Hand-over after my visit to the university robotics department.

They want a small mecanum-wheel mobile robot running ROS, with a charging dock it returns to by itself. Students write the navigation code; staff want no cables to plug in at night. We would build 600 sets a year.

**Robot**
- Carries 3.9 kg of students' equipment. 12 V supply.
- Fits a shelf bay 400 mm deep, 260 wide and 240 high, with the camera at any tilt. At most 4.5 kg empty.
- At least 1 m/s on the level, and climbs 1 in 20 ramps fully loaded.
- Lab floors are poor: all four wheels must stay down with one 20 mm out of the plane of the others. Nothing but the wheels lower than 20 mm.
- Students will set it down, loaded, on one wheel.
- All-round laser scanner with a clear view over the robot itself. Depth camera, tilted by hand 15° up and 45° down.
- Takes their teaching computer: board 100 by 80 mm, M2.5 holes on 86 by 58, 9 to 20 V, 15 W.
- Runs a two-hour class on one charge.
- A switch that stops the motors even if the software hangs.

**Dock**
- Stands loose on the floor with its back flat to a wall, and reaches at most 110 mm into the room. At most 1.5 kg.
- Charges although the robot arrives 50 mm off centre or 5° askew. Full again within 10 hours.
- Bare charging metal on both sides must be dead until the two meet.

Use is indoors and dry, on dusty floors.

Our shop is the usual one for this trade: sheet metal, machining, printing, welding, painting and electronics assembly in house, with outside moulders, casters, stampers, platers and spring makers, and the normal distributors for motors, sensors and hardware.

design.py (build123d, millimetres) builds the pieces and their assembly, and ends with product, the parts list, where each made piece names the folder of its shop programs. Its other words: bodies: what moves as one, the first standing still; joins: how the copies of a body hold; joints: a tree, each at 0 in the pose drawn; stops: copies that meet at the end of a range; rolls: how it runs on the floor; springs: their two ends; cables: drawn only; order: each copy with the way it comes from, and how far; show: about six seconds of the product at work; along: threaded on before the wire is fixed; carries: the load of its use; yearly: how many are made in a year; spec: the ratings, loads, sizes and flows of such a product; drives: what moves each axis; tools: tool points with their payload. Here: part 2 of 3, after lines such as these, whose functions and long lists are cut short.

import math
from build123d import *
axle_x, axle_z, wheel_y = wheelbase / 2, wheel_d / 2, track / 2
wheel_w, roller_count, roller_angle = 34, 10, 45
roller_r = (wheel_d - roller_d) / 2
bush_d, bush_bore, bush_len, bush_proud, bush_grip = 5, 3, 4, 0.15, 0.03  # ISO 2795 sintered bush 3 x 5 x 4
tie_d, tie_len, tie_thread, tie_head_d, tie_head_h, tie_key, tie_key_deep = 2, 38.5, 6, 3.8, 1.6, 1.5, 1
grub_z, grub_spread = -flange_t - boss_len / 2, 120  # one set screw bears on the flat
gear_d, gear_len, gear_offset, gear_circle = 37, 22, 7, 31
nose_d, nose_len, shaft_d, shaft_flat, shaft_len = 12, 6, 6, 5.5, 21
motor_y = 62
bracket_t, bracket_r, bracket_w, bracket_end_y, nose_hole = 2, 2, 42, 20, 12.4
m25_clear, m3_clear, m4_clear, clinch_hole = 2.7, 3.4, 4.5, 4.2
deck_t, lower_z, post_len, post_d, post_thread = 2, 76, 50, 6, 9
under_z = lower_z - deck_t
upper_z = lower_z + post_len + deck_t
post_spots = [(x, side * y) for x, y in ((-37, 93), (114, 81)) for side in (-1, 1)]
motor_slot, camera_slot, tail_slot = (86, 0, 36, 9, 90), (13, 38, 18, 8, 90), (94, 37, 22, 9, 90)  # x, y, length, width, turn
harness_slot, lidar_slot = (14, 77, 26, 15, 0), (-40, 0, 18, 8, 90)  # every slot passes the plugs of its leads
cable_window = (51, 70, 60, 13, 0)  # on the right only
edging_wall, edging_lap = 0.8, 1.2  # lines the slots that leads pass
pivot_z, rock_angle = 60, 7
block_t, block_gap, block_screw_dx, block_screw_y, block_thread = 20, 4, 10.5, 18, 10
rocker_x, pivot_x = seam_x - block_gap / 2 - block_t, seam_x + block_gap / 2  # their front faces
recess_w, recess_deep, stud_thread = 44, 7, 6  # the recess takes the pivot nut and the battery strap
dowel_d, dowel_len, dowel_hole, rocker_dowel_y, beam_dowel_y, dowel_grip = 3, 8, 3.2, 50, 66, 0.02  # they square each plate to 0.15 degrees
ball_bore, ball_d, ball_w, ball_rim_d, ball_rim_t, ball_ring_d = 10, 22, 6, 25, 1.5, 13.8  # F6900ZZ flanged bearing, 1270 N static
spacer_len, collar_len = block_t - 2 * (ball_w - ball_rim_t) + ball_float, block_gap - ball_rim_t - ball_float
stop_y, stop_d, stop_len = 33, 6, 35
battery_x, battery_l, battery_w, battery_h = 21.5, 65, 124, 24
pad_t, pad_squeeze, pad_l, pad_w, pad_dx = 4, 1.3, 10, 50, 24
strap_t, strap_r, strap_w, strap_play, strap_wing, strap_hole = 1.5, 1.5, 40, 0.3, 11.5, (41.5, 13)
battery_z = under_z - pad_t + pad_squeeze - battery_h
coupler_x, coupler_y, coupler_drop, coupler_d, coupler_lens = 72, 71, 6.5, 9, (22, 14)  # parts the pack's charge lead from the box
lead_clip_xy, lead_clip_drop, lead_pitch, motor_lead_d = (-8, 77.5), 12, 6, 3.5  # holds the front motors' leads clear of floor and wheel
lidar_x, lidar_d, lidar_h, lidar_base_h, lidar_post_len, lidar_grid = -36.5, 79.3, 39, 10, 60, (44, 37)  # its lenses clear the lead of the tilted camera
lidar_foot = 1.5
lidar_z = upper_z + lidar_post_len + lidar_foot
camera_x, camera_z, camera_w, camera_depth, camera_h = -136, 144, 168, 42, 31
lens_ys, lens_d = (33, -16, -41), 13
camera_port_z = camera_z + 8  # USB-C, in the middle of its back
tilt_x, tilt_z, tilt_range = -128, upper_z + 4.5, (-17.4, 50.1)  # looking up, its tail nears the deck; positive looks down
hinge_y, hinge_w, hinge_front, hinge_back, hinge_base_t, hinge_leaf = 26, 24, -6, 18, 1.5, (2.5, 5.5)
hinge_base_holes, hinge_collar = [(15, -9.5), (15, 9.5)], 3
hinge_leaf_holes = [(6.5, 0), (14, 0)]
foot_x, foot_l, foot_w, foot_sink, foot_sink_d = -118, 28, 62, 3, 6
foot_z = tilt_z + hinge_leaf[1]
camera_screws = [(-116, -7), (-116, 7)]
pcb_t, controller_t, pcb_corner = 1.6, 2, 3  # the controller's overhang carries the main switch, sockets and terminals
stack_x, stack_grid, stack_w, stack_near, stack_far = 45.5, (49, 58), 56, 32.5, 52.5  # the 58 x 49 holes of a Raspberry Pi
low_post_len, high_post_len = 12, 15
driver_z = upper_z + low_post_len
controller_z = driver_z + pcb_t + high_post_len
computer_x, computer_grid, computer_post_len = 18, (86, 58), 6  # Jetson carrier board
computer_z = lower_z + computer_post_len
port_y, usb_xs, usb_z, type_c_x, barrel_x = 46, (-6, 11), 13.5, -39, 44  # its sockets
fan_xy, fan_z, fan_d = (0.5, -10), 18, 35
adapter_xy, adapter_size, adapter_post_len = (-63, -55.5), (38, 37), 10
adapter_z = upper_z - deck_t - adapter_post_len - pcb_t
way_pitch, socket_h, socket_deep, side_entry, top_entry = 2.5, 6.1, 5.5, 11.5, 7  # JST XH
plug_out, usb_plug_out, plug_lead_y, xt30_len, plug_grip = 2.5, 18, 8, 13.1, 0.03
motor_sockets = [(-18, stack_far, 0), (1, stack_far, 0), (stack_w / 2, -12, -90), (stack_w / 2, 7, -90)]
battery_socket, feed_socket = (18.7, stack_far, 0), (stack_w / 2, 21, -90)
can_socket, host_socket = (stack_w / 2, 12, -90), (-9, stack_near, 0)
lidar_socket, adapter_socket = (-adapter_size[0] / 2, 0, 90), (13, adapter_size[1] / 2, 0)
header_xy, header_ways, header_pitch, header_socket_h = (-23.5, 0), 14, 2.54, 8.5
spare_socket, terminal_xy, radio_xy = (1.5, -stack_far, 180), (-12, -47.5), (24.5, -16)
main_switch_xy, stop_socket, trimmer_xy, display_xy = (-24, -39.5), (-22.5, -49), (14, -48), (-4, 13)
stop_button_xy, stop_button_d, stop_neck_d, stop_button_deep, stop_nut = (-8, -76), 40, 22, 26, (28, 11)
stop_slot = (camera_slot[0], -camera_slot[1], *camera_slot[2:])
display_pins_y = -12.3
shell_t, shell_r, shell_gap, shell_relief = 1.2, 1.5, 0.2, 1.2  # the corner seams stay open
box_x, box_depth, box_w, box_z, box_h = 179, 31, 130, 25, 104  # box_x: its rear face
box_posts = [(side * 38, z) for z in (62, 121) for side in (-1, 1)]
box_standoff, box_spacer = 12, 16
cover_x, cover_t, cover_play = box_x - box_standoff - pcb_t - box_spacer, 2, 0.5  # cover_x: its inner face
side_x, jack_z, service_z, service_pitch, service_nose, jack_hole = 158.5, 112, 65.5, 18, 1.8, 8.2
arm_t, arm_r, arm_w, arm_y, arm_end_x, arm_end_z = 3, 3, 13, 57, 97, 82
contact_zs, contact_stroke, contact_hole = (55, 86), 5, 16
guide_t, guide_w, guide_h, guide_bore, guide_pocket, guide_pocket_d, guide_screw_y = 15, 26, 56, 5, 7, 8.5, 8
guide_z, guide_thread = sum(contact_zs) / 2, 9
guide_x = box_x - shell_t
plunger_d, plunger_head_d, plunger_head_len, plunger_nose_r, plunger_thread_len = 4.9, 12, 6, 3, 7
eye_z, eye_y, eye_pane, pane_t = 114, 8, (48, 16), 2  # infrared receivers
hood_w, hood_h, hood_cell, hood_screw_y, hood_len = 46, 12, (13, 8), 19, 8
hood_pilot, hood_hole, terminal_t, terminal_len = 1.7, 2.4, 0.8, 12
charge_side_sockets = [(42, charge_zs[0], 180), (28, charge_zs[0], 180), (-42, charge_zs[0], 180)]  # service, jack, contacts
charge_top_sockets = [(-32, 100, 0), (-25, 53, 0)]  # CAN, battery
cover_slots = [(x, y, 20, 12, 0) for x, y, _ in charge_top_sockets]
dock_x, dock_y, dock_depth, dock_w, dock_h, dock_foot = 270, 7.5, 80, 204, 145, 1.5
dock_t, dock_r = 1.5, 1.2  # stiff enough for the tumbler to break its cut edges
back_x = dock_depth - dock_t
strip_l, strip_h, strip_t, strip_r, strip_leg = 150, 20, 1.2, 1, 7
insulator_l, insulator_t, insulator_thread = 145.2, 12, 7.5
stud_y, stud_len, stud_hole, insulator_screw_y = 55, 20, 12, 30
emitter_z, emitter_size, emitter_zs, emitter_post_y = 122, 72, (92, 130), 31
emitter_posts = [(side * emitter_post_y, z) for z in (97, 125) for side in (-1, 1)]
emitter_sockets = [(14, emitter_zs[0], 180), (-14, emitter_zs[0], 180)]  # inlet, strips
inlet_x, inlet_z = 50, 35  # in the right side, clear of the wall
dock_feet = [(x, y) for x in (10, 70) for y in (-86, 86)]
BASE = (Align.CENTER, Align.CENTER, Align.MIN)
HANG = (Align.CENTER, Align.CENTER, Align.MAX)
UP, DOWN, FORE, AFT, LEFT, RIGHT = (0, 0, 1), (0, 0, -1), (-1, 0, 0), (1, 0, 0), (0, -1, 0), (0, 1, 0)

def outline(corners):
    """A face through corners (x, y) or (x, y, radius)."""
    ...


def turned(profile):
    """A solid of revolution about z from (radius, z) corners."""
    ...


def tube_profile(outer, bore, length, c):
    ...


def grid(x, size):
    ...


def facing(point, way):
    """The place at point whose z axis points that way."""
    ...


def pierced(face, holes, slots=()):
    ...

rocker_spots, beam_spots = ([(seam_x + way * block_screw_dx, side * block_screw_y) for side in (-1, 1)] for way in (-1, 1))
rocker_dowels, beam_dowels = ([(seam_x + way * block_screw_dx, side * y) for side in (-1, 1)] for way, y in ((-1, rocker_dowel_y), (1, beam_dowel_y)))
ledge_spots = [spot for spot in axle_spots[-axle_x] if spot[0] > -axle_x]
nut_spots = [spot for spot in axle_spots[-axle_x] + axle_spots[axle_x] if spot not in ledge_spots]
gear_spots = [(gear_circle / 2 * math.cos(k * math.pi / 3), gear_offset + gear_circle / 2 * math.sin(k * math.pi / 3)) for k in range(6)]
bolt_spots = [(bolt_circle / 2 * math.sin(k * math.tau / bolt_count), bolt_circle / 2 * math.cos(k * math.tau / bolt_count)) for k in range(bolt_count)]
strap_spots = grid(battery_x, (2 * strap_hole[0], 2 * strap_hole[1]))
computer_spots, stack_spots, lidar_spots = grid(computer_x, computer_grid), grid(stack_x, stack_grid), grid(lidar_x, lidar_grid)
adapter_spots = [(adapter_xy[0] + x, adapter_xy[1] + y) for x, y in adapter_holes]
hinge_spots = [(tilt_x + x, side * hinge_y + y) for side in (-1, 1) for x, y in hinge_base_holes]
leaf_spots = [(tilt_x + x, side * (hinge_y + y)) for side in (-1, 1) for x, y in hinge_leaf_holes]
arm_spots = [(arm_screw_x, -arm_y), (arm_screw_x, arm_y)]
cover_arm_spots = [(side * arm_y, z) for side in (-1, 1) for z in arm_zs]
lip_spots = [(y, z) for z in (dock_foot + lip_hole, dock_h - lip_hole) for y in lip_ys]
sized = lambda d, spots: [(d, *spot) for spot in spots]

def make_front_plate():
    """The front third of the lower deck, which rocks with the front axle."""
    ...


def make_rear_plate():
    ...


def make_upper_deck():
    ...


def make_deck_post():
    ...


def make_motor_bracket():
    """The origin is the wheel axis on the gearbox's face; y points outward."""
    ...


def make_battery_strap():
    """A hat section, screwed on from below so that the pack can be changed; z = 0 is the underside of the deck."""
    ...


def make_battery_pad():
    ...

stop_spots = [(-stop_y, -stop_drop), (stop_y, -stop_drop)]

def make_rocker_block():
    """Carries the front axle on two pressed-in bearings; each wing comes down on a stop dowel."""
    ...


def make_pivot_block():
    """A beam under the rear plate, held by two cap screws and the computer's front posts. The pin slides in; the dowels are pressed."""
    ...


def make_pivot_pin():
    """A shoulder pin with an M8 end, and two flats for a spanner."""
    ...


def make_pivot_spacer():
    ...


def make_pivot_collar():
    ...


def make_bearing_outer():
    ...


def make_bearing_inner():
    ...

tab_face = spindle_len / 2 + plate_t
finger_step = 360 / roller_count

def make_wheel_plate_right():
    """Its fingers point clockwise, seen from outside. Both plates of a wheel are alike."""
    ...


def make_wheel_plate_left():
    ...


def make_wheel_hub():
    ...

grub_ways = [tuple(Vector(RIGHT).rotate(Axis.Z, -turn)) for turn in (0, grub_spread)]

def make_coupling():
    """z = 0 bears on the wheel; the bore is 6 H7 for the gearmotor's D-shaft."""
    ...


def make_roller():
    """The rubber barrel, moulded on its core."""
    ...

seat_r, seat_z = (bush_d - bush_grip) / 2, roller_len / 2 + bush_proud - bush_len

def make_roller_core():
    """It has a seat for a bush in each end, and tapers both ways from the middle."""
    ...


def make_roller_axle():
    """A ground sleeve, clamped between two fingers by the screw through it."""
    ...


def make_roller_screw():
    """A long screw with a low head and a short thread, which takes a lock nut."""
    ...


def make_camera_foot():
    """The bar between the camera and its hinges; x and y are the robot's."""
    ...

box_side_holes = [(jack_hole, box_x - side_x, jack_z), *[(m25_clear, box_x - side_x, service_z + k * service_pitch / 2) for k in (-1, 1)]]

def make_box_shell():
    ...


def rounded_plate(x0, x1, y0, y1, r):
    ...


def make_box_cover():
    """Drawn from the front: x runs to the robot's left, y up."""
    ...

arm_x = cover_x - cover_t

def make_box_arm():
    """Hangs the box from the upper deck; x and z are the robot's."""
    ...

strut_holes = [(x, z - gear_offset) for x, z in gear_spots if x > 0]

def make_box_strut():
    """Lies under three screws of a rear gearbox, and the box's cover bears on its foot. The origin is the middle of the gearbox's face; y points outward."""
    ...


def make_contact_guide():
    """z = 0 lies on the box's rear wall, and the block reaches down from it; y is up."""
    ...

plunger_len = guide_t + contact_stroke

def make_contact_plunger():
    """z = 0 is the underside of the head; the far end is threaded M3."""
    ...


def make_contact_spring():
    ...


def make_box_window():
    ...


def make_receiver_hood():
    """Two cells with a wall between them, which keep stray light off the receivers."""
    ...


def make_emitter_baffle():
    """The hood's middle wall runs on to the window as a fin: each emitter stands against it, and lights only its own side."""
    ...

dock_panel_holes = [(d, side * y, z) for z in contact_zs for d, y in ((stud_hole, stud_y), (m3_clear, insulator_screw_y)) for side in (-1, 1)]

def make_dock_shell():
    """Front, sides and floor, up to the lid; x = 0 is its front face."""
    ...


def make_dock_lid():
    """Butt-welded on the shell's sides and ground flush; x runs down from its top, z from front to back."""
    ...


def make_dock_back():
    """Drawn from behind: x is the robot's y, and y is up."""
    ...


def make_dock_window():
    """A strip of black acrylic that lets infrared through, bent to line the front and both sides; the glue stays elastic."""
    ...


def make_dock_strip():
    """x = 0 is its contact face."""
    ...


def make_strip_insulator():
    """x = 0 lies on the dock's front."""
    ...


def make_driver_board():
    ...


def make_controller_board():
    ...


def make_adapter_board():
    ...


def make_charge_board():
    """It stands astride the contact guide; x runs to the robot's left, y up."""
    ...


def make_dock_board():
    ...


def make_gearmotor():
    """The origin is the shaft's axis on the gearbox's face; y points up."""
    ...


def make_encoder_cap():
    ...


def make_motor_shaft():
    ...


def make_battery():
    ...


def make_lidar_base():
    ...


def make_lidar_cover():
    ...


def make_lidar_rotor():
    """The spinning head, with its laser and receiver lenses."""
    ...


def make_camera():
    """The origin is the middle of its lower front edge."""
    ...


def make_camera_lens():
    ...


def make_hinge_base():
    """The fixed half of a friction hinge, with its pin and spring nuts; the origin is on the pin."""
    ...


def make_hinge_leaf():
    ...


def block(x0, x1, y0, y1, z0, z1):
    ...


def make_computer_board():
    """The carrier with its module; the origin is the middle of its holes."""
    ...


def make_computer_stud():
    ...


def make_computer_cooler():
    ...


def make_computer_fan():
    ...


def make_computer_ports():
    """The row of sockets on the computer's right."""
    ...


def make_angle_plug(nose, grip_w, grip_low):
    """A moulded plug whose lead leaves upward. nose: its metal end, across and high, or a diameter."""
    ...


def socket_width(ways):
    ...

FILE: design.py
def make_socket(ways, depth):
    """A JST XH header lying on z = 0, with its mouth at y = 0 and two keyways in its roof."""
    half = socket_width(ways) / 2
    with BuildPart() as socket:
        add(block(-half, half, -depth, 0, 0, socket_h))
        add(block(0.85 - half, half - 0.85, -socket_deep, 0, 1, 5.1), mode=Mode.SUBTRACT)
        for x in (2 - half, half - 2):
            add(block(x - 0.6, x + 0.6, -socket_deep, 0, 5.1, socket_h), mode=Mode.SUBTRACT)
    return socket.part


def make_plug(ways):
    half = socket_width(ways) / 2
    nose = half - 0.85 + plug_grip / 2
    with BuildPart() as plug:
        add(block(-nose, nose, -socket_deep, 0, 1, 5.1))
        add(block(-half, half, 0, plug_out, 0.6, 5.5))
        for x in (2 - half, half - 2):
            add(block(x - 0.5, x + 0.5, -socket_deep, 0, 5.1, 5.8))
    return plug.part


xt30_key = [(-4.3, 0.8), (3.1, 0.8), (4.3, 2), (4.3, 3.2), (3.1, 4.4), (-4.3, 4.4)]


def make_battery_socket():
    with BuildPart() as socket:
        add(block(-5.1, 5.1, -xt30_len, 0, 0, 5.2))
        extrude(Plane.XZ * outline(xt30_key), amount=6, dir=LEFT, mode=Mode.SUBTRACT)
    return socket.part


def make_battery_plug():
    with BuildPart() as plug:
        add(block(-5.1, 5.1, 0, 5, 0, 5.2))
        extrude(Plane.XZ * outline([(x + math.copysign(plug_grip / 2, x), z) for x, z in xt30_key]), amount=6, dir=LEFT)
    return plug.part


def make_usb_socket():
    """A USB-C receptacle lying on z = 0, with its mouth at y = 0."""
    with BuildPart() as socket:
        with BuildSketch(Plane.XZ.shift_origin((0, 0, 1.6))):
            RectangleRounded(9, 3.2, 1)
        extrude(amount=7.3)
        with BuildSketch(Plane.XZ.shift_origin((0, 0, 1.6))):
            RectangleRounded(8.3, 2.5, 0.9)
        extrude(amount=6.2, mode=Mode.SUBTRACT)
    return socket.part


def make_usb_plug():
    with BuildPart() as plug:
        with BuildSketch(Plane.XZ.offset(-0.5).shift_origin((0, 0.5, 1.6))):
            RectangleRounded(8.3, 2.5 + plug_grip, 0.9)
        extrude(amount=6.7)
        with BuildSketch(Plane.XZ.offset(-0.5).shift_origin((0, 0.5, 1.6))):
            RectangleRounded(11.5, 6, 2)
        extrude(amount=0.5 - usb_plug_out)
    return plug.part


header_len = header_ways * header_pitch


def make_stack_header():
    with BuildPart() as header:
        Box(2 * header_pitch, header_len, high_post_len - header_socket_h, align=BASE)
        Box(header_pitch + 0.6, header_len - 2, high_post_len - 3, align=BASE)
    return header.part


def make_stack_socket():
    with BuildPart() as socket:
        Box(2 * header_pitch, header_len, header_socket_h, align=HANG)
        with Locations((0, 0, -2.5)):
            Box(header_pitch + 0.6, header_len - 2, header_socket_h, align=HANG, mode=Mode.SUBTRACT)
    return socket.part


def make_terminal_block():
    with BuildPart() as terminal:
        extrude(Plane.YZ.offset(-5.1) * outline([(-3.8, 0), (3.8, 0), (3.8, 7), (2.6, 10), (-2.6, 10), (-3.8, 7)]), amount=10.2, dir=AFT)
        for x in (-2.5, 2.5):
            add(block(x - 1.5, x + 1.5, -3.8, 1, 1.5, 5), mode=Mode.SUBTRACT)
            with Locations((x, 0, 10)):
                Hole(1.7, 2)
    return terminal.part


def make_radio_socket():
    with BuildPart() as socket:
        Box(header_pitch, 6 * header_pitch, 8.5, align=BASE)
        with Locations((0, 0, 8.5)):
            with GridLocations(0, header_pitch, 1, 6):
                Box(1, 1, 6, align=HANG, mode=Mode.SUBTRACT)
    return socket.part


def make_slide_switch(length, width, height):
    with BuildPart() as switch:
        Box(length, width, height, align=BASE)
        with Locations((length / 8, 0, height)):
            Box(length / 4, width / 2, 2.5, align=BASE)
    return switch.part


def make_stop_button():
    """A mushroom button that latches; z = 0 lies on the deck, and its body hangs through it."""
    head, neck = stop_button_d / 2, stop_neck_d / 2
    return turned([(0, -stop_button_deep), (neck, -stop_button_deep), (neck, 0), (15, 0), (15, 4), (neck, 4), (neck, 14), (head, 17), (head, 24, 3), (0, 28)])


def make_trimmer():
    """The model selector, which hangs under the controller with its wheel facing left."""
    with BuildPart() as trimmer:
        Box(7, 4, 8, align=HANG)
        with Locations(facing((0, -2, -4.6), LEFT)):
            Cylinder(4.5, 3, align=BASE)
        with Locations(facing((0, -5, -4.6), LEFT)):
            Hole(1.8, 1.5)
    return trimmer.part


def make_display_board():
    with BuildPart() as display:
        extrude(Pos(0, 0, 8) * pierced(rounded_plate(-13.7, 13.7, -13.9, 13.9, 1.5), sized(2, grid(0, (23.4, 23.8)))), amount=1.2, dir=UP)
        with Locations((0, display_pins_y)):
            Box(4 * header_pitch, header_pitch, 8, align=BASE)
    return display.part


def make_display_glass():
    with BuildPart() as glass:
        add(block(-13.3, 13.3, -9.5, 9.5, 9.2, 10.8))
    return glass.part


def make_jack():
    return turned([(0, -13), (3.25, -13), (3.25, -8), (4, -8), (4, 0), (5, 0), (5, 2), (2.85, 2), (2.85, -7), (1, -7), (1, 0), (0, 0)])


def make_jack_cap():
    with BuildPart() as cap:
        add(turned([(4.85, 0), (7.8, 0), (7.8, 2.5, 0.8), (6, 2.5), (6, 4, 0.6), (0, 4), (0, 2), (4.85, 2)]))
        with BuildSketch(Plane.XY.offset(0.5)):
            with Locations((12, 0)):
                SlotOverall(13, 4.5)
        extrude(amount=1.5)
    return cap.part


def make_service_socket():
    """A panel USB-C socket with two tapped ears; z = 0 lies on the wall, and its nose reaches through, so that a plug goes right home."""
    with BuildPart() as socket:
        with BuildSketch():
            SlotOverall(service_pitch + 7, 8)
            with Locations((-service_pitch / 2, 0), (service_pitch / 2, 0)):
                Circle(2.5 / 2, mode=Mode.SUBTRACT)
        extrude(amount=-6)
        Box(12, 8, 11, align=HANG)
        with BuildSketch():
            SlotOverall(9, 3.2)
        extrude(amount=service_nose)
        with BuildSketch(Plane.XY.offset(service_nose)):
            SlotOverall(8.4, 2.6)
        extrude(amount=-6.2, mode=Mode.SUBTRACT)
    return socket.part


def make_ring_terminal():
    """The crimp barrel points along +x."""
    with BuildPart() as terminal:
        with BuildSketch():
            Circle(3.5)
            Rectangle(8, 3, align=(Align.MIN, Align.CENTER))
            Circle(1.6, mode=Mode.SUBTRACT)
        extrude(amount=terminal_t)
        with Locations(facing((6.5, 0, 1.6), AFT)):
            Cylinder(1.6, terminal_len - 6.5, align=BASE)
    return terminal.part


def make_edging(slot):
    """Grommet strip laid round a slot that lies along x; z = 0 is the deck's underside."""
    length, width = slot[2:4]
    with BuildPart() as edging:
        for z, height, lap in ((0, deck_t, 0), (-edging_wall, edging_wall, edging_lap), (deck_t, edging_wall, edging_lap)):
            with BuildSketch(Plane.XY.offset(z)):
                SlotOverall(length + 2 * lap, width + 2 * lap)
                SlotOverall(length - 2 * edging_wall, width - 2 * edging_wall, mode=Mode.SUBTRACT)
            extrude(amount=height)
    return edging.part


def make_cable_clip(bore, spread, drop):
    """Sticks under z = 0, and grips what runs along x; spread is the distance between two leads."""
    width = bore + spread
    with BuildPart() as clip:
        Box(12, width + 2, 1, align=HANG)
        Box(6, 3, drop, align=HANG)
        for grow, mode in ((2, Mode.ADD), (0, Mode.SUBTRACT)):
            with BuildSketch(Plane.YZ.shift_origin((0, 0, -drop))):
                SlotOverall(width + grow, bore + grow) if spread else Circle((bore + grow) / 2)
            extrude(amount=3, both=True, mode=mode)
        with Locations((0, 0, -drop)):
            Box(6, 0.7 * bore, bore, align=HANG, mode=Mode.SUBTRACT)
    return clip.part


def make_coupler_socket():
    """A DC socket 5.5 x 2.1 on a lead, with its mouth at z = 0."""
    return turned([(0, -coupler_lens[0]), (coupler_d / 2, -coupler_lens[0], 1.5), (coupler_d / 2, 0), (5.5 / 2, 0), (5.5 / 2, -9.5), (0, -9.5)])


def make_coupler_plug():
    nose = (5.5 + plug_grip) / 2
    return turned([(0, -9), (nose, -9), (nose, 0), (coupler_d / 2, 0), (coupler_d / 2, coupler_lens[1], 1.5), (0, coupler_lens[1])])


def make_brass_post(d, length, stud=0):
    """A hexagonal spacer: tapped through, or tapped at z = 0 with a stud on top."""
    with BuildPart() as post:
        with BuildSketch():
            RegularPolygon(4.7 / 2, 6, major_radius=False)
        extrude(amount=length)
        if stud:
            Cylinder(d / 2, length + stud, align=BASE)
        Cylinder(d / 2, min(8, length - 1) if stud else length, align=BASE, mode=Mode.SUBTRACT)
    return post.part


# ================================================================ standard parts
def screw(d, length, head, key, key_depth):
    """head: (radius, z) corners from the bearing face to the top; key: hexagon across flats, or None for a cross recess."""
    tip = 0.12 * d
    with BuildPart() as body:
        add(turned([(0, -length), (d / 2 - tip, -length), (d / 2, tip - length), (d / 2, 0), *head, (0, head[-1][1])]))
        with BuildSketch(Plane.XY.offset(head[-1][1])):
            if key:
                RegularPolygon(key / 2, 6, major_radius=False)
            else:
                Rectangle(d, d / 4)
                Rectangle(d / 4, d)
        extrude(amount=-key_depth, mode=Mode.SUBTRACT)
    return body.part


def make_cap_screw(d, length):
    r, key = {3: (2.75, 2.5), 4: (3.5, 3)}[d]
    return screw(d, length, [(r, 0), (r, 0.9 * d), (r - 0.08 * d, d)], key, 0.55 * d)


def make_button_screw(length):
    return screw(3, length, [(2.85, 0), (2.85, 0.3), (2.3, 1.05), (1.3, 1.65)], 2, 1)


def make_pan_screw(d, length):
    r, h = {2.2: (2.1, 1.8), 2.5: (2.5, 2.1), 3: (2.8, 2.4)}[d]
    return screw(d, length, [(r, 0), (r, 0.45 * h), (0.85 * r, 0.8 * h), (0.6 * r, h)], None, 0.5 * h)


def make_set_screw():
    with BuildPart() as grub:
        add(turned([(0, -5), (1.55, -5), (2, -4.5), (2, 0), (0, 0)]))
        with BuildSketch():
            RegularPolygon(1, 6, major_radius=False)
        extrude(amount=-2, mode=Mode.SUBTRACT)
    return grub.part


def make_nut(d, across, height, collar=0):
    with BuildPart() as nut:
        with BuildSketch():
            RegularPolygon(across / 2, 6, major_radius=False)
        extrude(amount=height)
        if collar:
            Cylinder(0.47 * across, height + collar, align=BASE)
        Hole(d / 2)
    return nut.part


def make_ring(bore, outer, length):
    return turned([(bore / 2, 0), (outer / 2, 0), (outer / 2, length), (bore / 2, length)])


def make_clinch_nut():
    return turned([(1.5, -0.9), (clinch_hole / 2, -0.9), (clinch_hole / 2, 0), (3.15, 0), (3.15, 1.5), (1.5, 1.5)])


def make_rod(d, length, c):
    return turned([(0, 0), (d / 2 - c, 0), (d / 2, c), (d / 2, length - c), (d / 2 - c, length), (0, length)])


def make_stud():
    return turned([(0, 0), (1.5, 0), (1.5, stud_len - 0.36), (1.15, stud_len), (0, stud_len)])


def make_rubber_foot():
    return turned([(0, 0), (6, 0), (5.2, -dock_foot), (0, -dock_foot)])


# ================================================================ places
# name, axle, side, hand, angle of the first roller seen from outside, turn of the coupling on the wheel
wheels = [("front left", -axle_x, -1, -1, -4, 0), ("front right", -axle_x, 1, 1, 300, 0),
          ("rear left", axle_x, -1, 1, 200, 120), ("rear right", axle_x, 1, -1, 310, 0)]
outward = lambda x, side, y: Plane(origin=(x, side * y, axle_z), x_dir=(-side, 0, 0), z_dir=(0, side, 0)).location
along_x = lambda x, z=0: Plane(origin=(x, 0, z), x_dir=RIGHT, z_dir=AFT).location
against_x = lambda x: Plane(origin=(x, 0, 0), x_dir=LEFT, z_dir=FORE).location
on_top = lambda spots, z: [Pos(x, y, z) for x, y in spots]
beneath = lambda spots, z: [facing((x, y, z), DOWN) for x, y in spots]
across = lambda x, spots, way: [facing((x, y, z), way) for y, z in spots]
side_on = lambda board, s, t=pcb_t: board * Pos(s[0], s[1], t) * Rot(0, 0, s[2])
in_slot = lambda slot, z: Pos(*slot[:2], z) * Rot(0, 0, slot[4])
top_on = lambda board, s: board * Pos(s[0], s[1], pcb_t + top_entry) * Rot(90, 0, 0) * Pos(0, 0, -socket_h / 2)

motor_at = [outward(x, side, motor_y) for _, x, side, *_ in wheels]
wheel_at = [outward(x, side, wheel_y) * Rot(0, 0, angle - 90) for _, x, side, _, angle, _ in wheels]
shaft_at = [at * Rot(0, 0, w[4] + w[5] - 90) for at, w in zip(motor_at, wheels)]
coupling_at = [at * Rot(0, 0, w[5]) * Pos(0, 0, -wheel_w / 2) for at, w in zip(wheel_at, wheels)]
grub_at = [at * facing((0, 0, grub_z), way) * Pos(0, 0, seat + 5) for at in coupling_at for way, seat in zip(grub_ways, (shaft_flat - shaft_d / 2, shaft_d / 2 - 0.01))]
roller_at = [at * Rot(0, 0, -k * finger_step) * Pos(0, roller_r) * Rot(0, w[3] * roller_angle, 0) for at, w in zip(wheel_at, wheels) for k in range(roller_count)]
roller_ends = lambda z, turns: [at * Rot(turn, 0, 0) * Pos(0, 0, z) for at in roller_at for turn in turns]
plates_at = lambda hand: [at * Rot(0, turn, 0) for at, w in zip(wheel_at, wheels) if w[3] == hand for turn in (180, 0)]
pin_x, nut_x = rocker_x - ball_rim_t, pivot_x + block_t - recess_deep
bearing_at = [facing((pin_x, 0, pivot_z), AFT), facing((pivot_x - collar_len, 0, pivot_z), FORE)]
strut_at = [Pos(axle_x, side * motor_y, axle_z + gear_offset) * Rot(90 - 90 * side, 0, 0) for side in (-1, 1)]
# The screws that hold a gearbox alone, and those that hold a strut too
motor_screw_at = [at * Pos(x, y, bracket_t) for at, (_, axle, side, *_) in zip(motor_at, wheels) for x, y in gear_spots if axle < 0 or side * x > 0]
strut_screw_at = [at * facing((x, 2 * bracket_t, z), RIGHT) for at in strut_at for x, z in strut_holes]
hinge_at = [Pos(tilt_x, side * hinge_y, tilt_z) for side in (-1, 1)]
lidar_at, computer_at = Pos(lidar_x, 0, lidar_z), Pos(computer_x, 0, computer_z)
driver_at, controller_at, adapter_at = Pos(stack_x, 0, driver_z), Pos(stack_x, 0, controller_z), Pos(*adapter_xy, adapter_z)
controller_top = controller_at * Pos(0, 0, controller_t)
charge_at, cover_at, dock_at = against_x(box_x - box_standoff), against_x(cover_x), Pos(dock_x, dock_y)
emitter_at = dock_at * against_x(dock_depth - box_standoff)
in_dock = lambda places: [dock_at * p for p in places]
contact_spots, stud_spots = [(0, z) for z in contact_zs], [(y, z) for y in (stud_y, -stud_y) for z in contact_zs]
guide_back_x = guide_x - guide_t
terminal_x = guide_back_x - 0.5 - 2.4  # behind a washer and a nut
six_way_at = [side_on(driver_at, s) for s in motor_sockets]
four_way_at = [side_on(controller_at, can_socket, controller_t), side_on(adapter_at, lidar_socket), side_on(charge_at, charge_side_sockets[0])]
two_way_at = [side_on(driver_at, feed_socket), *[side_on(charge_at, s) for s in charge_side_sockets[1:]], *[side_on(emitter_at, s) for s in emitter_sockets]]
upright_at = [*[top_on(charge_at, s) for s in charge_top_sockets], top_on(controller_at * Pos(0, 0, controller_t - pcb_t), stop_socket)]
usb_at = [side_on(controller_at, host_socket, controller_t), side_on(adapter_at, adapter_socket)]
camera_plug_at = Pos(camera_x + camera_depth, 0, camera_port_z - 1.6) * Rot(0, 0, -90)
coupler_at = facing((coupler_x + coupler_lens[0], coupler_y, under_z - coupler_drop), AFT)
jack_at = [facing((side_x, -box_w / 2, jack_z), LEFT), dock_at * facing((inlet_x, dock_w / 2, inlet_z), RIGHT)]
placed = lambda piece, places: [place * piece for place in places]

if __name__ == "__main__":
    button_5, button_6, button_8, pan_25 = make_button_screw(5), make_button_screw(6), make_button_screw(8), make_pan_screw(2.5, 6)
    assembly = Compound(children=[
        Pos(0, 0, under_z) * make_rear_plate(),  # Rear plate-1
        Pos(0, 0, under_z) * make_front_plate(),  # Front plate-1
        Pos(0, 0, upper_z - deck_t) * make_upper_deck(),  # Upper deck-1
        *placed(make_deck_post(), on_top(post_spots, lower_z)),  # Deck post
        *placed(button_8, beneath(post_spots, under_z) + on_top(post_spots, upper_z)),  # Post screw
        along_x(rocker_x, pivot_z) * make_rocker_block(),  # Rocker block-1
        along_x(pivot_x, pivot_z) * make_pivot_block(),  # Pivot block-1
        *placed(make_cap_screw(4, 10), on_top(rocker_spots + beam_spots, lower_z)),  # Block screw
        *placed(make_rod(dowel_d, dowel_len, 0.3), on_top(rocker_dowels + beam_dowels, lower_z - dowel_len)),  # Plate dowel
        *placed(make_bearing_outer(), bearing_at),  # Bearing outer ring
        *placed(make_bearing_inner(), bearing_at),  # Bearing inner ring
        along_x(pin_x + ball_w, pivot_z) * make_pivot_spacer(),  # Pivot spacer-1
        along_x(pivot_x - collar_len, pivot_z) * make_pivot_collar(),  # Pivot collar-1
        along_x(pin_x, pivot_z) * make_pivot_pin(),  # Pivot pin-1
        along_x(nut_x, pivot_z) * make_ring(8.4, 16, 1.6),  # Pivot washer-1
        along_x(nut_x + 1.6, pivot_z) * make_nut(8, 13, 6.8, 2.4),  # Pivot nut-1
        *placed(make_rod(stop_d, stop_len, 0.6), across(pivot_x + block_t, [(y, pivot_z + z) for y, z in stop_spots], FORE)),  # Stop dowel
        *placed(make_motor_bracket(), [Pos(x, side * motor_y, axle_z) * Rot(0, 0, 90 - 90 * side) for _, x, side, *_ in wheels]),  # Motor bracket
        *placed(button_6, on_top(nut_spots, lower_z)),  # Bracket screw
        *placed(make_clinch_nut(), beneath(nut_spots, under_z - bracket_t)),  # Bracket nut
        *placed(make_button_screw(10), on_top(ledge_spots, lower_z)),  # Ledge screw
        *placed(make_gearmotor(), motor_at),  # Gearmotor
        *placed(make_encoder_cap(), motor_at),  # Encoder
        *placed(make_motor_shaft(), shaft_at),  # Motor shaft
        *placed(make_pan_screw(3, 6), motor_screw_at),  # Motor screw
        *placed(make_box_strut(), strut_at),  # Box strut
        *placed(make_pan_screw(3, 8), strut_screw_at),  # Strut screw
        *placed(make_coupling(), coupling_at),  # Coupling
        *placed(make_set_screw(), grub_at),  # Set screw
        *placed(make_wheel_hub(), wheel_at),  # Wheel hub
        *placed(make_wheel_plate_left(), plates_at(-1)),  # Wheel plate left
        *placed(make_wheel_plate_right(), plates_at(1)),  # Wheel plate right
        *placed(make_cap_screw(3, 40), [at * p for at in wheel_at for p in on_top(bolt_spots, wheel_w / 2)]),  # Wheel screw
        *placed(make_roller(), roller_at),  # Roller
        *placed(make_roller_core(), roller_at),  # Roller core
        *placed(turned(tube_profile(bush_d, bush_bore, bush_len, 0.15)), roller_ends(seat_z, (0, 180))),  # Roller bush
        *placed(make_roller_axle(), roller_at),  # Roller axle
        *placed(make_roller_screw(), roller_ends(tab_face, [0])),  # Roller screw
        *placed(make_nut(2, 4, 1.6, 0.6), roller_ends(tab_face, [180])),  # Roller nut
        Pos(battery_x, 0, battery_z) * make_battery(),  # Battery-1
        *placed(make_battery_pad(), on_top([(battery_x - pad_dx, 0), (battery_x + pad_dx, 0)], under_z - pad_t)),  # Battery pad
        Pos(battery_x, 0, under_z) * make_battery_strap(),  # Battery strap-1
        *placed(button_6, beneath(strap_spots, under_z - strap_t)),  # Strap screw
        Pos(*lead_clip_xy, under_z) * make_cable_clip(motor_lead_d, lead_pitch, lead_clip_drop),  # Lead clip-1
        Pos(coupler_x + 5, coupler_y, under_z) * make_cable_clip(coupler_d, 0, coupler_drop),  # Coupler clip-1
        coupler_at * make_coupler_socket(),  # Coupler socket-1
        coupler_at * make_coupler_plug(),  # Coupler plug-1
        *placed(make_clinch_nut(), on_top(strap_spots, lower_z) + across(cover_x, cover_arm_spots, AFT) + in_dock(across(back_x - dock_t, lip_spots, FORE))),  # Clinch nut
        *placed(make_brass_post(2.5, computer_post_len, 6), beneath(computer_spots, computer_z)),  # Computer post
        *placed(make_nut(2.5, 5, 2, 0.75), beneath(computer_spots[2:], under_z)),  # Computer nut
        computer_at * make_computer_board(),  # Computer-1
        computer_at * make_computer_cooler(),  # Computer cooler-1
        computer_at * Pos(*fan_xy, fan_z) * make_computer_fan(),  # Computer fan-1
        computer_at * make_computer_ports(),  # Computer ports-1
        *placed(make_computer_stud(), [computer_at * Pos(x, -28) for x in (-31.5, 32.5)]),  # Computer stud
        *placed(make_pan_screw(2.5, 5), on_top(computer_spots, computer_z + pcb_t)),  # Computer screw
        *placed(make_angle_plug((12, 4.5), 15, 4), [computer_at * Pos(x, port_y, usb_z) for x in usb_xs]),  # USB-A plug
        computer_at * Pos(type_c_x, port_y, 3.8) * make_angle_plug((8.3, 2.5), 11, 3),  # Angled USB-C plug-1
        computer_at * Pos(barrel_x, port_y, 7.5) * make_angle_plug(5.5, 10, 5),  # Barrel plug-1
        *placed(make_brass_post(3, lidar_post_len, 6), on_top(lidar_spots, upper_z)),  # Lidar post
        *placed(button_8, beneath(lidar_spots, upper_z - deck_t)),  # Lidar screw
        lidar_at * make_lidar_base(),  # Lidar base-1
        lidar_at * make_lidar_cover(),  # Lidar cover-1
        lidar_at * make_lidar_rotor(),  # Lidar rotor-1
        Pos(camera_x, 0, camera_z) * make_camera(),  # Camera-1
        *placed(make_camera_lens(), across(camera_x + 3.5, [(y, camera_z + camera_h / 2) for y in lens_ys], FORE)),  # Camera lens
        Pos(0, 0, foot_z) * make_camera_foot(),  # Camera foot-1
        *placed(make_button_screw(12), beneath(camera_screws, foot_z)),  # Camera screw
        *placed(make_hinge_base(), hinge_at),  # Hinge base
        *placed(make_hinge_leaf(), hinge_at),  # Hinge leaf
        *placed(button_6, on_top(leaf_spots, camera_z - foot_sink)),  # Leaf screw
        *placed(button_5, beneath(hinge_spots, upper_z - deck_t)),  # Hinge screw
        *placed(make_brass_post(2.5, low_post_len, 6), on_top(stack_spots, upper_z)),  # Driver post
        *placed(make_brass_post(2.5, high_post_len), on_top(stack_spots, driver_z + pcb_t)),  # Controller post
        *placed(make_brass_post(2.5, adapter_post_len), on_top(adapter_spots, adapter_z + pcb_t)),  # Adapter post
        *placed(pan_25, beneath(stack_spots, upper_z - deck_t) + on_top(stack_spots, controller_z + controller_t) + on_top(adapter_spots, upper_z) + beneath(adapter_spots, adapter_z)),  # Board screw
        driver_at * make_driver_board(),  # Driver board-1
        controller_at * make_controller_board(),  # Controller board-1
        adapter_at * make_adapter_board(),  # Adapter board-1
        driver_at * Pos(*header_xy, pcb_t) * make_stack_header(),  # Stack header-1
        controller_at * Pos(*header_xy) * make_stack_socket(),  # Stack socket-1
        side_on(driver_at, battery_socket) * make_battery_socket(),  # Battery socket-1
        side_on(driver_at, battery_socket) * make_battery_plug(),  # Battery plug-1
        *placed(make_socket(6, side_entry), six_way_at),  # Motor socket
        *placed(make_plug(6), six_way_at),  # Motor plug
        *placed(make_socket(4, side_entry), four_way_at + [side_on(controller_at, spare_socket, controller_t)]),  # Signal socket
        upright_at[0] * make_socket(4, top_entry),  # CAN socket-1
        *placed(make_plug(4), four_way_at + upright_at[:1]),  # Signal plug
        *placed(make_socket(2, side_entry), two_way_at),  # Power socket
        *placed(make_socket(2, top_entry), upright_at[1:]),  # Charge socket
        *placed(make_plug(2), two_way_at + upright_at[1:]),  # Power plug
        *placed(make_usb_socket(), usb_at),  # USB-C socket
        *placed(make_usb_plug(), [*usb_at, camera_plug_at]),  # USB-C plug
        controller_top * Pos(*terminal_xy) * make_terminal_block(),  # Terminal block-1
        controller_top * Pos(*radio_xy) * make_radio_socket(),  # Radio socket-1
        controller_top * Pos(*main_switch_xy) * Rot(0, 0, 90) * make_slide_switch(11.6, 6, 8),  # Main switch-1
        Pos(*stop_button_xy, upper_z) * make_stop_button(),  # Stop button-1
        Pos(*stop_button_xy, upper_z - deck_t - stop_nut[1]) * make_ring(stop_neck_d, *stop_nut),  # Stop nut-1
        controller_at * Pos(*trimmer_xy) * make_trimmer(),  # Trimmer-1
        controller_top * Pos(*display_xy) * make_display_board(),  # Display-1
        controller_top * Pos(*display_xy) * make_display_glass(),  # Display glass-1
        Pos(box_x, 0, 0) * Rot(0, 0, 180) * make_box_shell(),  # Box shell-1
        cover_at * make_box_cover(),  # Box cover-1
        *placed(make_box_arm(), [Pos(0, -arm_y), Pos(0, arm_y)]),  # Box arm
        *placed(make_cap_screw(4, 12), on_top(arm_spots, upper_z + arm_t)),  # Arm screw
        *placed(make_nut(4, 7, 3.2, 1.8), beneath(arm_spots, upper_z - deck_t)),  # Arm nut
        *placed(button_6, across(arm_x, box_posts, FORE)),  # Cover screw
        *placed(button_8, across(arm_x - arm_t, cover_arm_spots, FORE)),  # Box screw
        *placed(make_ring(3, clinch_hole, box_standoff), across(box_x, box_posts, FORE) + in_dock(across(dock_depth, emitter_posts, FORE))),  # Clinch standoff
        *placed(make_brass_post(3, box_spacer, 6), across(cover_x, box_posts, AFT)),  # Box spacer
        *placed(make_edging(cover_slots[0]), [cover_at * in_slot(slot, 0) for slot in cover_slots]),  # Cover slot edging
        in_slot(harness_slot, under_z) * make_edging(harness_slot),  # Harness slot edging-1
        in_slot(motor_slot, under_z) * make_edging(motor_slot),  # Motor slot edging-1
        *placed(make_edging(camera_slot), [in_slot(slot, upper_z - deck_t) for slot in (camera_slot, lidar_slot, stop_slot)]),  # Camera slot edging
        in_slot(tail_slot, upper_z - deck_t) * make_edging(tail_slot),  # Tail slot edging-1

        in_slot(cable_window, upper_z - deck_t) * make_edging(cable_window),  # Window edging-1
        charge_at * make_charge_board(),  # Charge board-1
        along_x(box_x - box_standoff, eye_z) * make_receiver_hood(),  # Receiver hood-1
        along_x(guide_x - pane_t, eye_z) * make_box_window(),  # Box window-1
        *placed(make_pan_screw(2.2, 6.5), [charge_at * Pos(y, eye_z, pcb_t) for y in (-hood_screw_y, hood_screw_y)] + [emitter_at * facing((y, emitter_z, 0), DOWN) for y in (-hood_screw_y, hood_screw_y)]),  # Hood screw
        along_x(guide_x, guide_z) * make_contact_guide(),  # Contact guide-1
        *placed(button_8, across(box_x, [(-guide_screw_y, guide_z), (guide_screw_y, guide_z)], AFT)),  # Guide screw
        *placed(make_contact_plunger(), across(guide_x + contact_stroke, contact_spots, AFT)),  # Contact plunger
        *placed(make_contact_spring(), across(guide_x - guide_pocket, contact_spots, AFT)),  # Contact spring
        *placed(make_ring(3.2, 7, 0.5), across(guide_back_x, contact_spots, FORE)),  # Contact washer
        *placed(make_ring_terminal(), [Plane((terminal_x, 0, z), way, FORE).location for z, way in zip(contact_zs, (DOWN, RIGHT))] + in_dock([Plane((2.4, stud_y, z), LEFT, AFT).location for z in contact_zs])),  # Ring terminal
        *placed(make_nut(3, 5.5, 2.4), across(guide_back_x - 0.5, contact_spots, FORE) + across(terminal_x - terminal_t, contact_spots, FORE)),  # Contact nut
        *placed(make_jack(), jack_at),  # Jack
        *placed(make_nut(8, 13, 4), [at * facing((0, 0, -wall), DOWN) for at, wall in zip(jack_at, (shell_t, dock_t))]),  # Jack nut
        outward(side_x, -1, box_w / 2) * Pos(0, jack_z - axle_z) * Rot(0, 0, -28) * make_jack_cap(),  # Jack cap-1
        Plane((side_x, shell_t - box_w / 2, service_z), UP, LEFT).location * make_service_socket(),  # Service socket-1
        *placed(pan_25, [facing((side_x, -box_w / 2, z), LEFT) for _, _, z in box_side_holes[1:]]),  # Service screw
        dock_at * make_dock_shell(),  # Dock shell-1
        dock_at * Pos(0, 0, dock_h) * Rot(0, 90, 0) * make_dock_lid(),  # Dock lid-1
        dock_at * along_x(back_x) * make_dock_back(),  # Dock back-1
        dock_at * make_dock_window(),  # Dock window-1
        *placed(make_strip_insulator(), in_dock([Pos(0, 0, z) for z in contact_zs])),  # Strip insulator
        *placed(make_dock_strip(), in_dock([Pos(-insulator_t - strip_t, 0, z) for z in contact_zs])),  # Dock strip
        *placed(make_stud(), in_dock(across(-insulator_t, stud_spots, AFT))),  # Strip stud
        *placed(make_nut(3, 5.5, 2.4), in_dock(across(0, stud_spots, AFT) + across(2.4 + terminal_t, stud_spots[:2], AFT))),  # Stud nut
        *placed(button_8, in_dock(across(dock_t, [h[1:] for h in dock_panel_holes if h[0] == m3_clear], AFT)
                                  + across(dock_depth - box_standoff - pcb_t, emitter_posts, FORE))),  # Dock screw
        *placed(button_5, in_dock(across(dock_depth, lip_spots, AFT))),  # Back screw
        emitter_at * make_dock_board(),  # Dock board-1
        emitter_at * Pos(0, emitter_z, pcb_t) * make_emitter_baffle(),  # Emitter baffle-1
        *placed(make_rubber_foot(), in_dock(on_top(dock_feet, dock_foot))),  # Dock foot
    ])


# ================================================================ product
def some(piece, first, last=None):
    return [f"{piece}-{k}" for k in range(first, (last or first) + 1)]


def one(*pieces):
    return [f"{piece}-1" for piece in pieces]


def put(names, way=None, travel=30):
    return {"put": names, "from": [round(v, 4) for v in way], "travel": travel} if way else {"put": names}


def group(name, steps):
    return {"group": name, "steps": steps}


def made(folder, material, finish, **more):
    return {"folder": folder, "material": material, "finish": finish, **more}


def bought(name, finish, grams=None, **more):
    return {"bought": name, "finish": finish, **({"grams": grams} if grams else {}), **more}


def thread(d, start, end, male=False):
    return {"male": male, "d": d, "pitch": {2: 0.4, 2.5: 0.45, 3: 0.5, 4: 0.7, 5: 0.8, 22: 1.5}[d], "from": list(start), "to": list(end)}


def brass_post(d, length, stud=0):
    threads = [thread(d, (0, 0, 0), (0, 0, min(8, length - 1) if stud else length))]
    threads += [thread(d, (0, 0, length), (0, 0, length + stud), True)] if stud else []
    return bought(f"brass hex spacer M{d} x {length}" + (f" + {stud}" if stud else ""), "brass", material="brass", threads=threads)


def axis_of(place, way=UP):
    return tuple((place * Pos(way)).position - place.position)


def point_of(place, point=(0, 0, 0)):
    return tuple((place * Pos(point)).position)


def lead(d, finish, corners, body="chassis", first=None):
    """A cable along straight runs, with bends of 3.3 diameters; first is the body that carries its start, if another."""
    points = [Vector(c) for c in corners]
    ways = [(b - a).normalized() for a, b in zip(points, points[1:])]
    runs = [(b - a).length for a, b in zip(points, points[1:])]
    cuts = [0, *[3.3 * d * math.tan(math.radians(u.get_angle(v)) / 2) for u, v in zip(ways, ways[1:])], 0]
    cuts = [c * min(1, *[runs[j] / (cuts[j] + cuts[j + 1]) for j in (k - 1, k)]) if c else 0 for k, c in enumerate(cuts)]
    marks = []
    for k, way in enumerate(ways):
        a, b = points[k] + way * cuts[k], points[k + 1] - way * cuts[k + 1]
        marks += [(a, way), (b, way)] if (b - a).length > 2 and not (first and k == 0) else [(a if k == 0 else b if k == len(ways) - 1 else (a + b) / 2, way)]
    owners = [first or body] + [body] * len(marks)
    return {"d": d, "finish": finish, "through": [[o, [round(v, 2) for v in p], [round(v, 3) for v in w]] for o, (p, w) in zip(owners, marks)]}


def into(place, run, length=plug_out, x=0, z=3):
    """The last straight run of a cable into the plug at that place."""
    return [point_of(place, (x, length + run, z)), point_of(place, (x, length, z))]


def into_computer(x, z, run):
    top = computer_at * Pos(x, port_y + plug_lead_y, z + 10)
    return [point_of(top, (0, 0, run)), point_of(top)]


def wheel_pieces(w):
    plates = some("Wheel plate left" if wheels[w][3] < 0 else "Wheel plate right", 1 + 2 * (w // 2), 2 + 2 * (w // 2))
    return plates, range(w * roller_count + 1, (w + 1) * roller_count + 1)


def wheel_body(w):
    plates, rollers = wheel_pieces(w)
    return [*plates, *[f"{piece}-{w + 1}" for piece in ("Wheel hub", "Coupling", "Motor shaft")], *some("Set screw", 2 * w + 1, 2 * w + 2),
            *some("Wheel screw", 3 * w + 1, 3 * w + 3), *[f"{piece}-{k}" for piece in ("Roller axle", "Roller screw", "Roller nut") for k in rollers]]


def wheel_steps(w):
    """The plates lie loose on the hub, turned open to the end of their tongues' play, while the rollers go in. The roller nuts turn them shut onto
    the sleeves without bending a finger, and only then are they bolted to the coupling. The wheel goes on and comes off its shaft as a whole."""
    plates, rollers = wheel_pieces(w)
    out = axis_of(wheel_at[w])
    steps = [put(some("Coupling", w + 1)), put(plates[:1], out), put(some("Wheel hub", w + 1), out), put(plates[1:], out)]
    for k in rollers:
        head, tail = axis_of(roller_at[k - 1]), axis_of(roller_at[k - 1], DOWN)
        steps += [group(f"roller {k}", [put(some("Roller core", k)), put(some("Roller", k), head, 35), put(some("Roller bush", 2 * k - 1), head, 6),
                                        put(some("Roller bush", 2 * k), tail, 6), put(some("Roller axle", k), head, 35)]),
                  put([f"@roller {k}"], axis_of(roller_at[k - 1], RIGHT), 20), put(some("Roller screw", k), head, 42)]
    steps += [put(some("Roller nut", k), axis_of(roller_at[k - 1], DOWN), 8) for k in rollers]
    steps += [put(some("Wheel screw", 3 * w + 1, 3 * w + 3), out, 42)]
    return [group(f"{wheels[w][0]} wheel", steps), put([f"@{wheels[w][0]} wheel"], out, 20),
            *[put(some("Set screw", k), axis_of(grub_at[k - 1]), 8) for k in (2 * w + 1, 2 * w + 2)]]


bracket_numbers = [(1, 2), (3, 4), (5, 8), (9, 12)]  # of each bracket's clinch nuts and their screws
motor_screw_numbers = [(1, 6), (7, 12), (13, 15), (16, 18)]


def axle_steps(first):
    """Each gearmotor is screwed to its bracket, a rear one with its strut, and the bracket under the plate."""
    steps = []
    for w in (first, first + 1):
        out = axis_of(motor_at[w])
        drive = [put(some("Motor bracket", w + 1)), put(some("Bracket nut", *bracket_numbers[w]), DOWN, 5),
                 put([f"{piece}-{w + 1}" for piece in ("Gearmotor", "Encoder", "Motor shaft")], [-v for v in out], 70),
                 put(some("Motor screw", *motor_screw_numbers[w]), out, 10)]
        drive += [put(some("Box strut", w - 1), out, 22), put(some("Strut screw", 3 * w - 5, 3 * w - 3), out, 10)] if w > 1 else []
        steps += [group(f"{wheels[w][0]} drive", drive), put([f"@{wheels[w][0]} drive"], DOWN, 60), put(some("Bracket screw", *bracket_numbers[w]), UP, 10)]
    return steps


motor_name = "geared DC motor 37 mm, 12 V 4.3 W, 1:30, 366 rpm, 2.8 A stalled, with 500-line encoder and six-core lead"
lidar_name = "360 degree time-of-flight lidar with brushless motor, 5 V 2 W, 30 m, 12 Hz"
camera_name = "structured-light depth camera 5 V 2.4 W, with USB-C socket"
computer_name = "Jetson Orin Nano developer kit 9 to 20 V 15 W"
hinge_name = "friction torque hinge 0.3 N m with end stops"
bearing_name = "flanged ball bearing F6900ZZ 10 x 22 x 6"
display_name = "OLED display module 0.96 inch 3.3 V"
bright, grey, black, white = "aluminium", "#b9bbbe paint", "black plastic", "#f0ede2 plastic"
screw_finish = "stainless steel"
pieces = {
    "Rear plate": made("rear_plate", "aluminium 5052-H32", bright),
    "Front plate": made("front_plate", "aluminium 5052-H32", bright),
    "Upper deck": made("upper_deck", "aluminium 5052-H32", bright),
    "Deck post": made("deck_post", "brass C360", "nickel"),
    "Rocker block": made("rocker_block", "aluminium 6061-T6", bright),
    "Pivot block": made("pivot_block", "aluminium 6061-T6", bright),
    "Pivot spacer": made("pivot_spacer", "stainless steel 303", "stainless steel"),
    "Pivot collar": made("pivot_collar", "stainless steel 303", "stainless steel"),
    "Pivot pin": made("pivot_pin", "alloy steel 42CrMo4", "blackened steel"),
    "Motor bracket": made("motor_bracket", "mild steel S235", "black paint"),
    "Coupling": made("coupling", "aluminium 6061-T6", bright),
    "Wheel hub": made("wheel_hub", "aluminium 6061-T6", bright),
    "Wheel plate left": made("wheel_plate_left", "aluminium 5052-H32", bright),
    "Wheel plate right": made("wheel_plate_right", "aluminium 5052-H32", bright),
    "Roller": made("roller", "rubber CR", "black rubber"),
    "Roller core": made("roller_core", "PA6-GF30", black),
    "Roller axle": made("roller_axle", "stainless steel 304", "stainless steel"),
    "Roller screw": made("roller_screw", "cold-heading steel C10C", "nickel", threads=[thread(tie_d, (0, 0, -tie_len), (0, 0, tie_thread - tie_len), True)]),
    "Battery pad": made("battery_pad", "foam", "black foam"),
    "Battery strap": made("battery_strap", "aluminium 5052-H32", bright),
    "Camera foot": made("camera_foot", "aluminium 6061-T6", "black paint"),
    "Driver board": made("driver_board", "FR4", "green"),
    "Controller board": made("controller_board", "FR4", "green"),
    "Adapter board": made("adapter_board", "FR4", "green"),
    "Charge board": made("charge_board", "FR4", "green"),
    "Dock board": made("dock_board", "FR4", "green"),
    "Box shell": made("box_shell", "steel DC01", grey),
    "Box cover": made("box_cover", "aluminium 5052-H32", "#6a6e70 paint"),
    "Box arm": made("box_arm", "structural steel S355", "zinc steel"),
    "Box strut": made("box_strut", "mild steel S235", "black paint"),
    "Box window": made("box_window", "acrylic", black),
    "Receiver hood": made("receiver_hood", "ABS", black),
    "Contact guide": made("contact_guide", "acetal (POM)", black),
    "Contact plunger": made("contact_plunger", "brass C360", "nickel", threads=[thread(3, (0, 0, -plunger_len - plunger_thread_len), (0, 0, -plunger_len), True)]),
    "Contact spring": made("contact_spring", "stainless steel 304", "stainless steel"),
    "Dock shell": made("dock_shell", "steel DC01", grey),
    "Dock lid": made("dock_lid", "steel DC01", grey),
    "Dock back": made("dock_back", "aluminium 5052-H32", grey),
    "Dock window": made("dock_window", "acrylic", "#15181a plastic"),
    "Dock strip": made("dock_strip", "brass C260", "nickel"),
    "Strip insulator": made("strip_insulator", "acetal (POM)", "white plastic"),
    "Emitter baffle": made("emitter_baffle", "ABS", black),
    "Gearmotor": bought(motor_name, "zinc steel", 155, material="steel", threads=[thread(3, (x, y, 0), (x, y, -5)) for x, y in gear_spots]),
    "Encoder": bought(motor_name, "#e4e4de plastic", 12, material="plastic"),
    "Motor shaft": bought(motor_name, "steel", 7, material="steel"),
    "Bearing outer ring": bought(bearing_name, "steel", material="steel"),
    "Bearing inner ring": bought(bearing_name, "steel", material="steel"),
    "Roller bush": bought("oil-impregnated sintered bronze bush 3 x 5 x 4, ISO 2795", "bronze", material="sintered bronze"),
    "Battery": bought("lithium battery pack 12 V 9800 mAh 15 A, with protection board, thermistor, and discharge and charge leads", "#1f4fc4 plastic", 420),
    "Lidar base": bought(lidar_name, "#2a2b2c plastic", 120, threads=[thread(3, (x, y, -lidar_foot), (x, y, 7 - lidar_foot)) for x, y in grid(0, lidar_grid)]),
    "Lidar cover": bought(lidar_name, "#08090b plastic", 25),
    "Lidar rotor": bought(lidar_name, "dark grey plastic", 55),
    "Camera": bought(camera_name, "#3c3f41 plastic", 295, threads=[thread(3, (x - camera_x, y, 0), (x - camera_x, y, 7)) for x, y in camera_screws]),
    "Camera lens": bought(camera_name, "#6f7780 plastic", 1, material="glass"),
    "Hinge base": bought(hinge_name, "blackened steel", material="steel", threads=[thread(3, (x, y, upper_z - tilt_z), (x, y, upper_z - tilt_z + hinge_collar)) for x, y in hinge_base_holes]),
    "Hinge leaf": bought(hinge_name, "blackened steel", material="steel", threads=[thread(3, (x, y, hinge_leaf[1]), (x, y, hinge_leaf[0])) for x, y in hinge_leaf_holes]),
    "Computer": bought(computer_name, "#1d2a20 plastic", 65),
    "Computer cooler": bought(computer_name, "black paint", 50, material="aluminium"),
    "Computer fan": bought(computer_name, black, 5),
    "Computer ports": bought(computer_name, "stainless steel", 30),
    "Computer stud": bought(computer_name, "brass", 1),
    "Computer post": brass_post(2.5, computer_post_len, 6),
    "Lidar post": brass_post(3, lidar_post_len, 6),
    "Driver post": brass_post(2.5, low_post_len, 6),
    "Controller post": brass_post(2.5, high_post_len),
    "Adapter post": brass_post(2.5, adapter_post_len),
    "Box spacer": brass_post(3, box_spacer, 6),
    "USB-A plug": bought("USB-A plug, up-angled, moulded on its lead", black, 5),
    "Angled USB-C plug": bought("USB-C plug, up-angled, moulded on its lead", black, 3),
    "Barrel plug": bought("DC plug 5.5 x 2.5, angled, 5 A", black, 4),
    "USB-C socket": bought("USB-C receptacle, 16 pins", "stainless steel", 0.6),
    "USB-C plug": bought("USB-C plug, moulded on its lead", black, 3),
    "Stack header": bought(f"stacking pin header 2 x {header_ways}, 2.54 pitch, 3 A a pin", black, 3),
    "Stack socket": bought(f"pin socket 2 x {header_ways}, 2.54 pitch, 3 A a pin", black, 2),
    "Battery socket": bought("XT30PW-M connector 15 A", "yellow plastic", 2),
    "Battery plug": bought("XT30U-F plug 15 A", "yellow plastic", 2),
    "Motor socket": bought("JST XH header, side entry, 6 ways, 3 A", white, 1.2),
    "Motor plug": bought("JST XH plug, 6 ways, 3 A", white, 0.8),
    "Signal socket": bought("JST XH header, side entry, 4 ways, 3 A", white, 0.9),
    "CAN socket": bought("JST XH header, top entry, 4 ways, 3 A", white, 0.6),
    "Signal plug": bought("JST XH plug, 4 ways, 3 A", white, 0.6),
    "Power socket": bought("JST XH header, side entry, 2 ways, 3 A", white, 0.5),
    "Charge socket": bought("JST XH header, top entry, 2 ways, 3 A", white, 0.4),
    "Power plug": bought("JST XH plug, 2 ways, 3 A", white, 0.3),
    "Terminal block": bought("screw terminal block, 2 ways, 5.0 pitch, 10 A", "#2f7fe0 plastic", 2),
    "Radio socket": bought("pin socket 1 x 6, 2.54 pitch", black, 0.6),
    "Main switch": bought("slide switch SPDT 30 V 0.3 A", "stainless steel", 2),
    "Stop button": bought("latching stop button for a 22 mm hole, red 40 mm head, turned to release, opening contact 30 V 0.1 A", "#c8281e plastic", 25,
                          threads=[thread(stop_neck_d, (0, 0, -stop_button_deep), (0, 0, 0), True)]),
    "Stop nut": bought("ring nut M22 x 1.5 for a stop button", black, 3, threads=[thread(stop_neck_d, (0, 0, 0), (0, 0, stop_nut[1]))]),
    "Trimmer": bought("thumbwheel potentiometer 10k", "#ddd8bd plastic", 1),
    "Display": bought(display_name, "#24344f plastic", 2.5),
    "Display glass": bought(display_name, "#8d939c plastic", 1.5, material="glass"),
    "Jack": {"bought": "JACK 5.5x2.1"},
    "Jack cap": bought("rubber dust cap for a DC jack", "black rubber", 1, material="rubber"),
    "Service socket": bought("panel USB-C socket with lead", black, 4, threads=[thread(2.5, (x, 0, 0), (x, 0, -6)) for x in (-service_pitch / 2, service_pitch / 2)]),
    "Ring terminal": bought("ring terminal M3, 1 mm2, 10 A", "tin", material="copper"),
    **{f"{name} edging": bought(f"rubber grommet strip for 2 mm sheet, cut for a slot {slot[2]} x {slot[3]}", "black rubber", material="rubber")
       for name, slot in (("Motor slot", motor_slot), ("Harness slot", harness_slot), ("Camera slot", camera_slot), ("Tail slot", tail_slot),
                          ("Cover slot", cover_slots[0]), ("Window", cable_window))},
    "Lead clip": bought("self-adhesive nylon stand-off clip for two 3.5 mm leads", black, 0.5),
    "Coupler clip": bought("self-adhesive nylon cable clip 9 mm", black, 0.5),
    "Coupler socket": bought("DC socket 5.5 x 2.1, 5 A, moulded on its lead", black, 3),
    "Coupler plug": bought("DC plug 5.5 x 2.1, 5 A, moulded on its lead", black, 3),
    "Strip stud": bought("brass weld stud M3 x 20", "brass", material="brass", threads=[thread(3, (0, 0, stud_len), (0, 0, 1), True)]),
    "Dock foot": {"bought": "FOOT 12x1.5"},
    "Cover screw": bought("ISO7380 M3x6", "blackened steel"),
    "Box screw": bought("ISO7380 M3x8", "blackened steel"),
    "Service screw": bought("ISO7045 M2.5x6", "blackened steel"),
    # Every screw without a lock nut that goes into metal, the set screws too, is fitted with medium thread-locker
    **{name: bought(size, screw_finish) for size, names in {
        "ISO4762 M3x40": ["Wheel screw"], "ISO4762 M4x10": ["Block screw"], "ISO4762 M4x12": ["Arm screw"],
        "ISO7380 M3x5": ["Hinge screw", "Back screw"], "ISO7380 M3x6": ["Bracket screw", "Strap screw", "Leaf screw"], "ISO7380 M3x8": ["Post screw", "Lidar screw", "Guide screw", "Dock screw"],
        "ISO7380 M3x10": ["Ledge screw"], "ISO7380 M3x12": ["Camera screw"], "ISO7045 M2.5x5": ["Computer screw"], "ISO7045 M2.5x6": ["Board screw"],
        "ISO7045 M3x6": ["Motor screw"], "ISO7045 M3x8": ["Strut screw"], "ISO4026 M4x5": ["Set screw"], "TAPPING 2.2x6.5": ["Hood screw"],
        "ISO2338 6x35": ["Stop dowel"], "ISO2338 3x8": ["Plate dowel"],
        "ISO10511 M2": ["Roller nut"], "ISO10511 M2.5": ["Computer nut"], "ISO4032 M3": ["Stud nut", "Contact nut"], "ISO10511 M4": ["Arm nut"], "ISO4035 M8x1": ["Jack nut"],
        "ISO7089 M3": ["Contact washer"], "ISO7040 M8": ["Pivot nut"], "ISO7089 M8": ["Pivot washer"],
        "CLINCH M3": ["Clinch nut", "Bracket nut"], "STANDOFF M3x12": ["Clinch standoff"]}.items() for name in names},
}

roller_numbers = range(1, 4 * roller_count + 1)
dock_copies = [*one("Dock shell", "Dock lid", "Dock back", "Dock window", "Dock board", "Emitter baffle"), *some("Strip insulator", 1, 2), *some("Dock strip", 1, 2),
               *some("Strip stud", 1, 4), *some("Stud nut", 1, 6), *some("Dock screw", 1, 8), *some("Back screw", 1, 4), *some("Dock foot", 1, 4), *some("Clinch standoff", 5, 8),
               *some("Clinch nut", 9, 12), *some("Hood screw", 3, 4), *some("Ring terminal", 3, 4), *some("Power socket", 4, 5), *some("Power plug", 4, 5),
               "Jack-2", "Jack nut-2"]
contact_names = ("lower contact", "upper contact")
bodies = {
    "chassis": one("Rear plate"),
    "front axle": [*one("Front plate", "Rocker block"), *some("Block screw", 1, 2), *some("Bearing outer ring", 1, 2), *some("Motor bracket", 1, 2),
                   *some("Plate dowel", 1, 2), *some("Ledge screw", 1, 4), *some("Bracket screw", 1, 4), *some("Bracket nut", 1, 4),
                   *some("Gearmotor", 1, 2), *some("Encoder", 1, 2), *some("Motor screw", 1, 12)],
    **{f"{wheels[w][0]} wheel": wheel_body(w) for w in range(4)},
    **{f"roller {k}": [f"Roller-{k}", f"Roller core-{k}", *some("Roller bush", 2 * k - 1, 2 * k)] for k in roller_numbers},
    "camera": [*one("Camera", "Camera foot"), *some("Camera lens", 1, 3), *some("Camera screw", 1, 2), *some("Hinge leaf", 1, 2), *some("Leaf screw", 1, 4),
               "USB-C plug-3"],
    "lidar rotor": one("Lidar rotor"),
    "dock": dock_copies,
    **{name: [f"{piece}-{k + 1}" for piece in ("Contact plunger", "Contact washer", "Ring terminal", "Contact nut")] + some("Contact nut", k + 3) for k, name in enumerate(contact_names)},
}
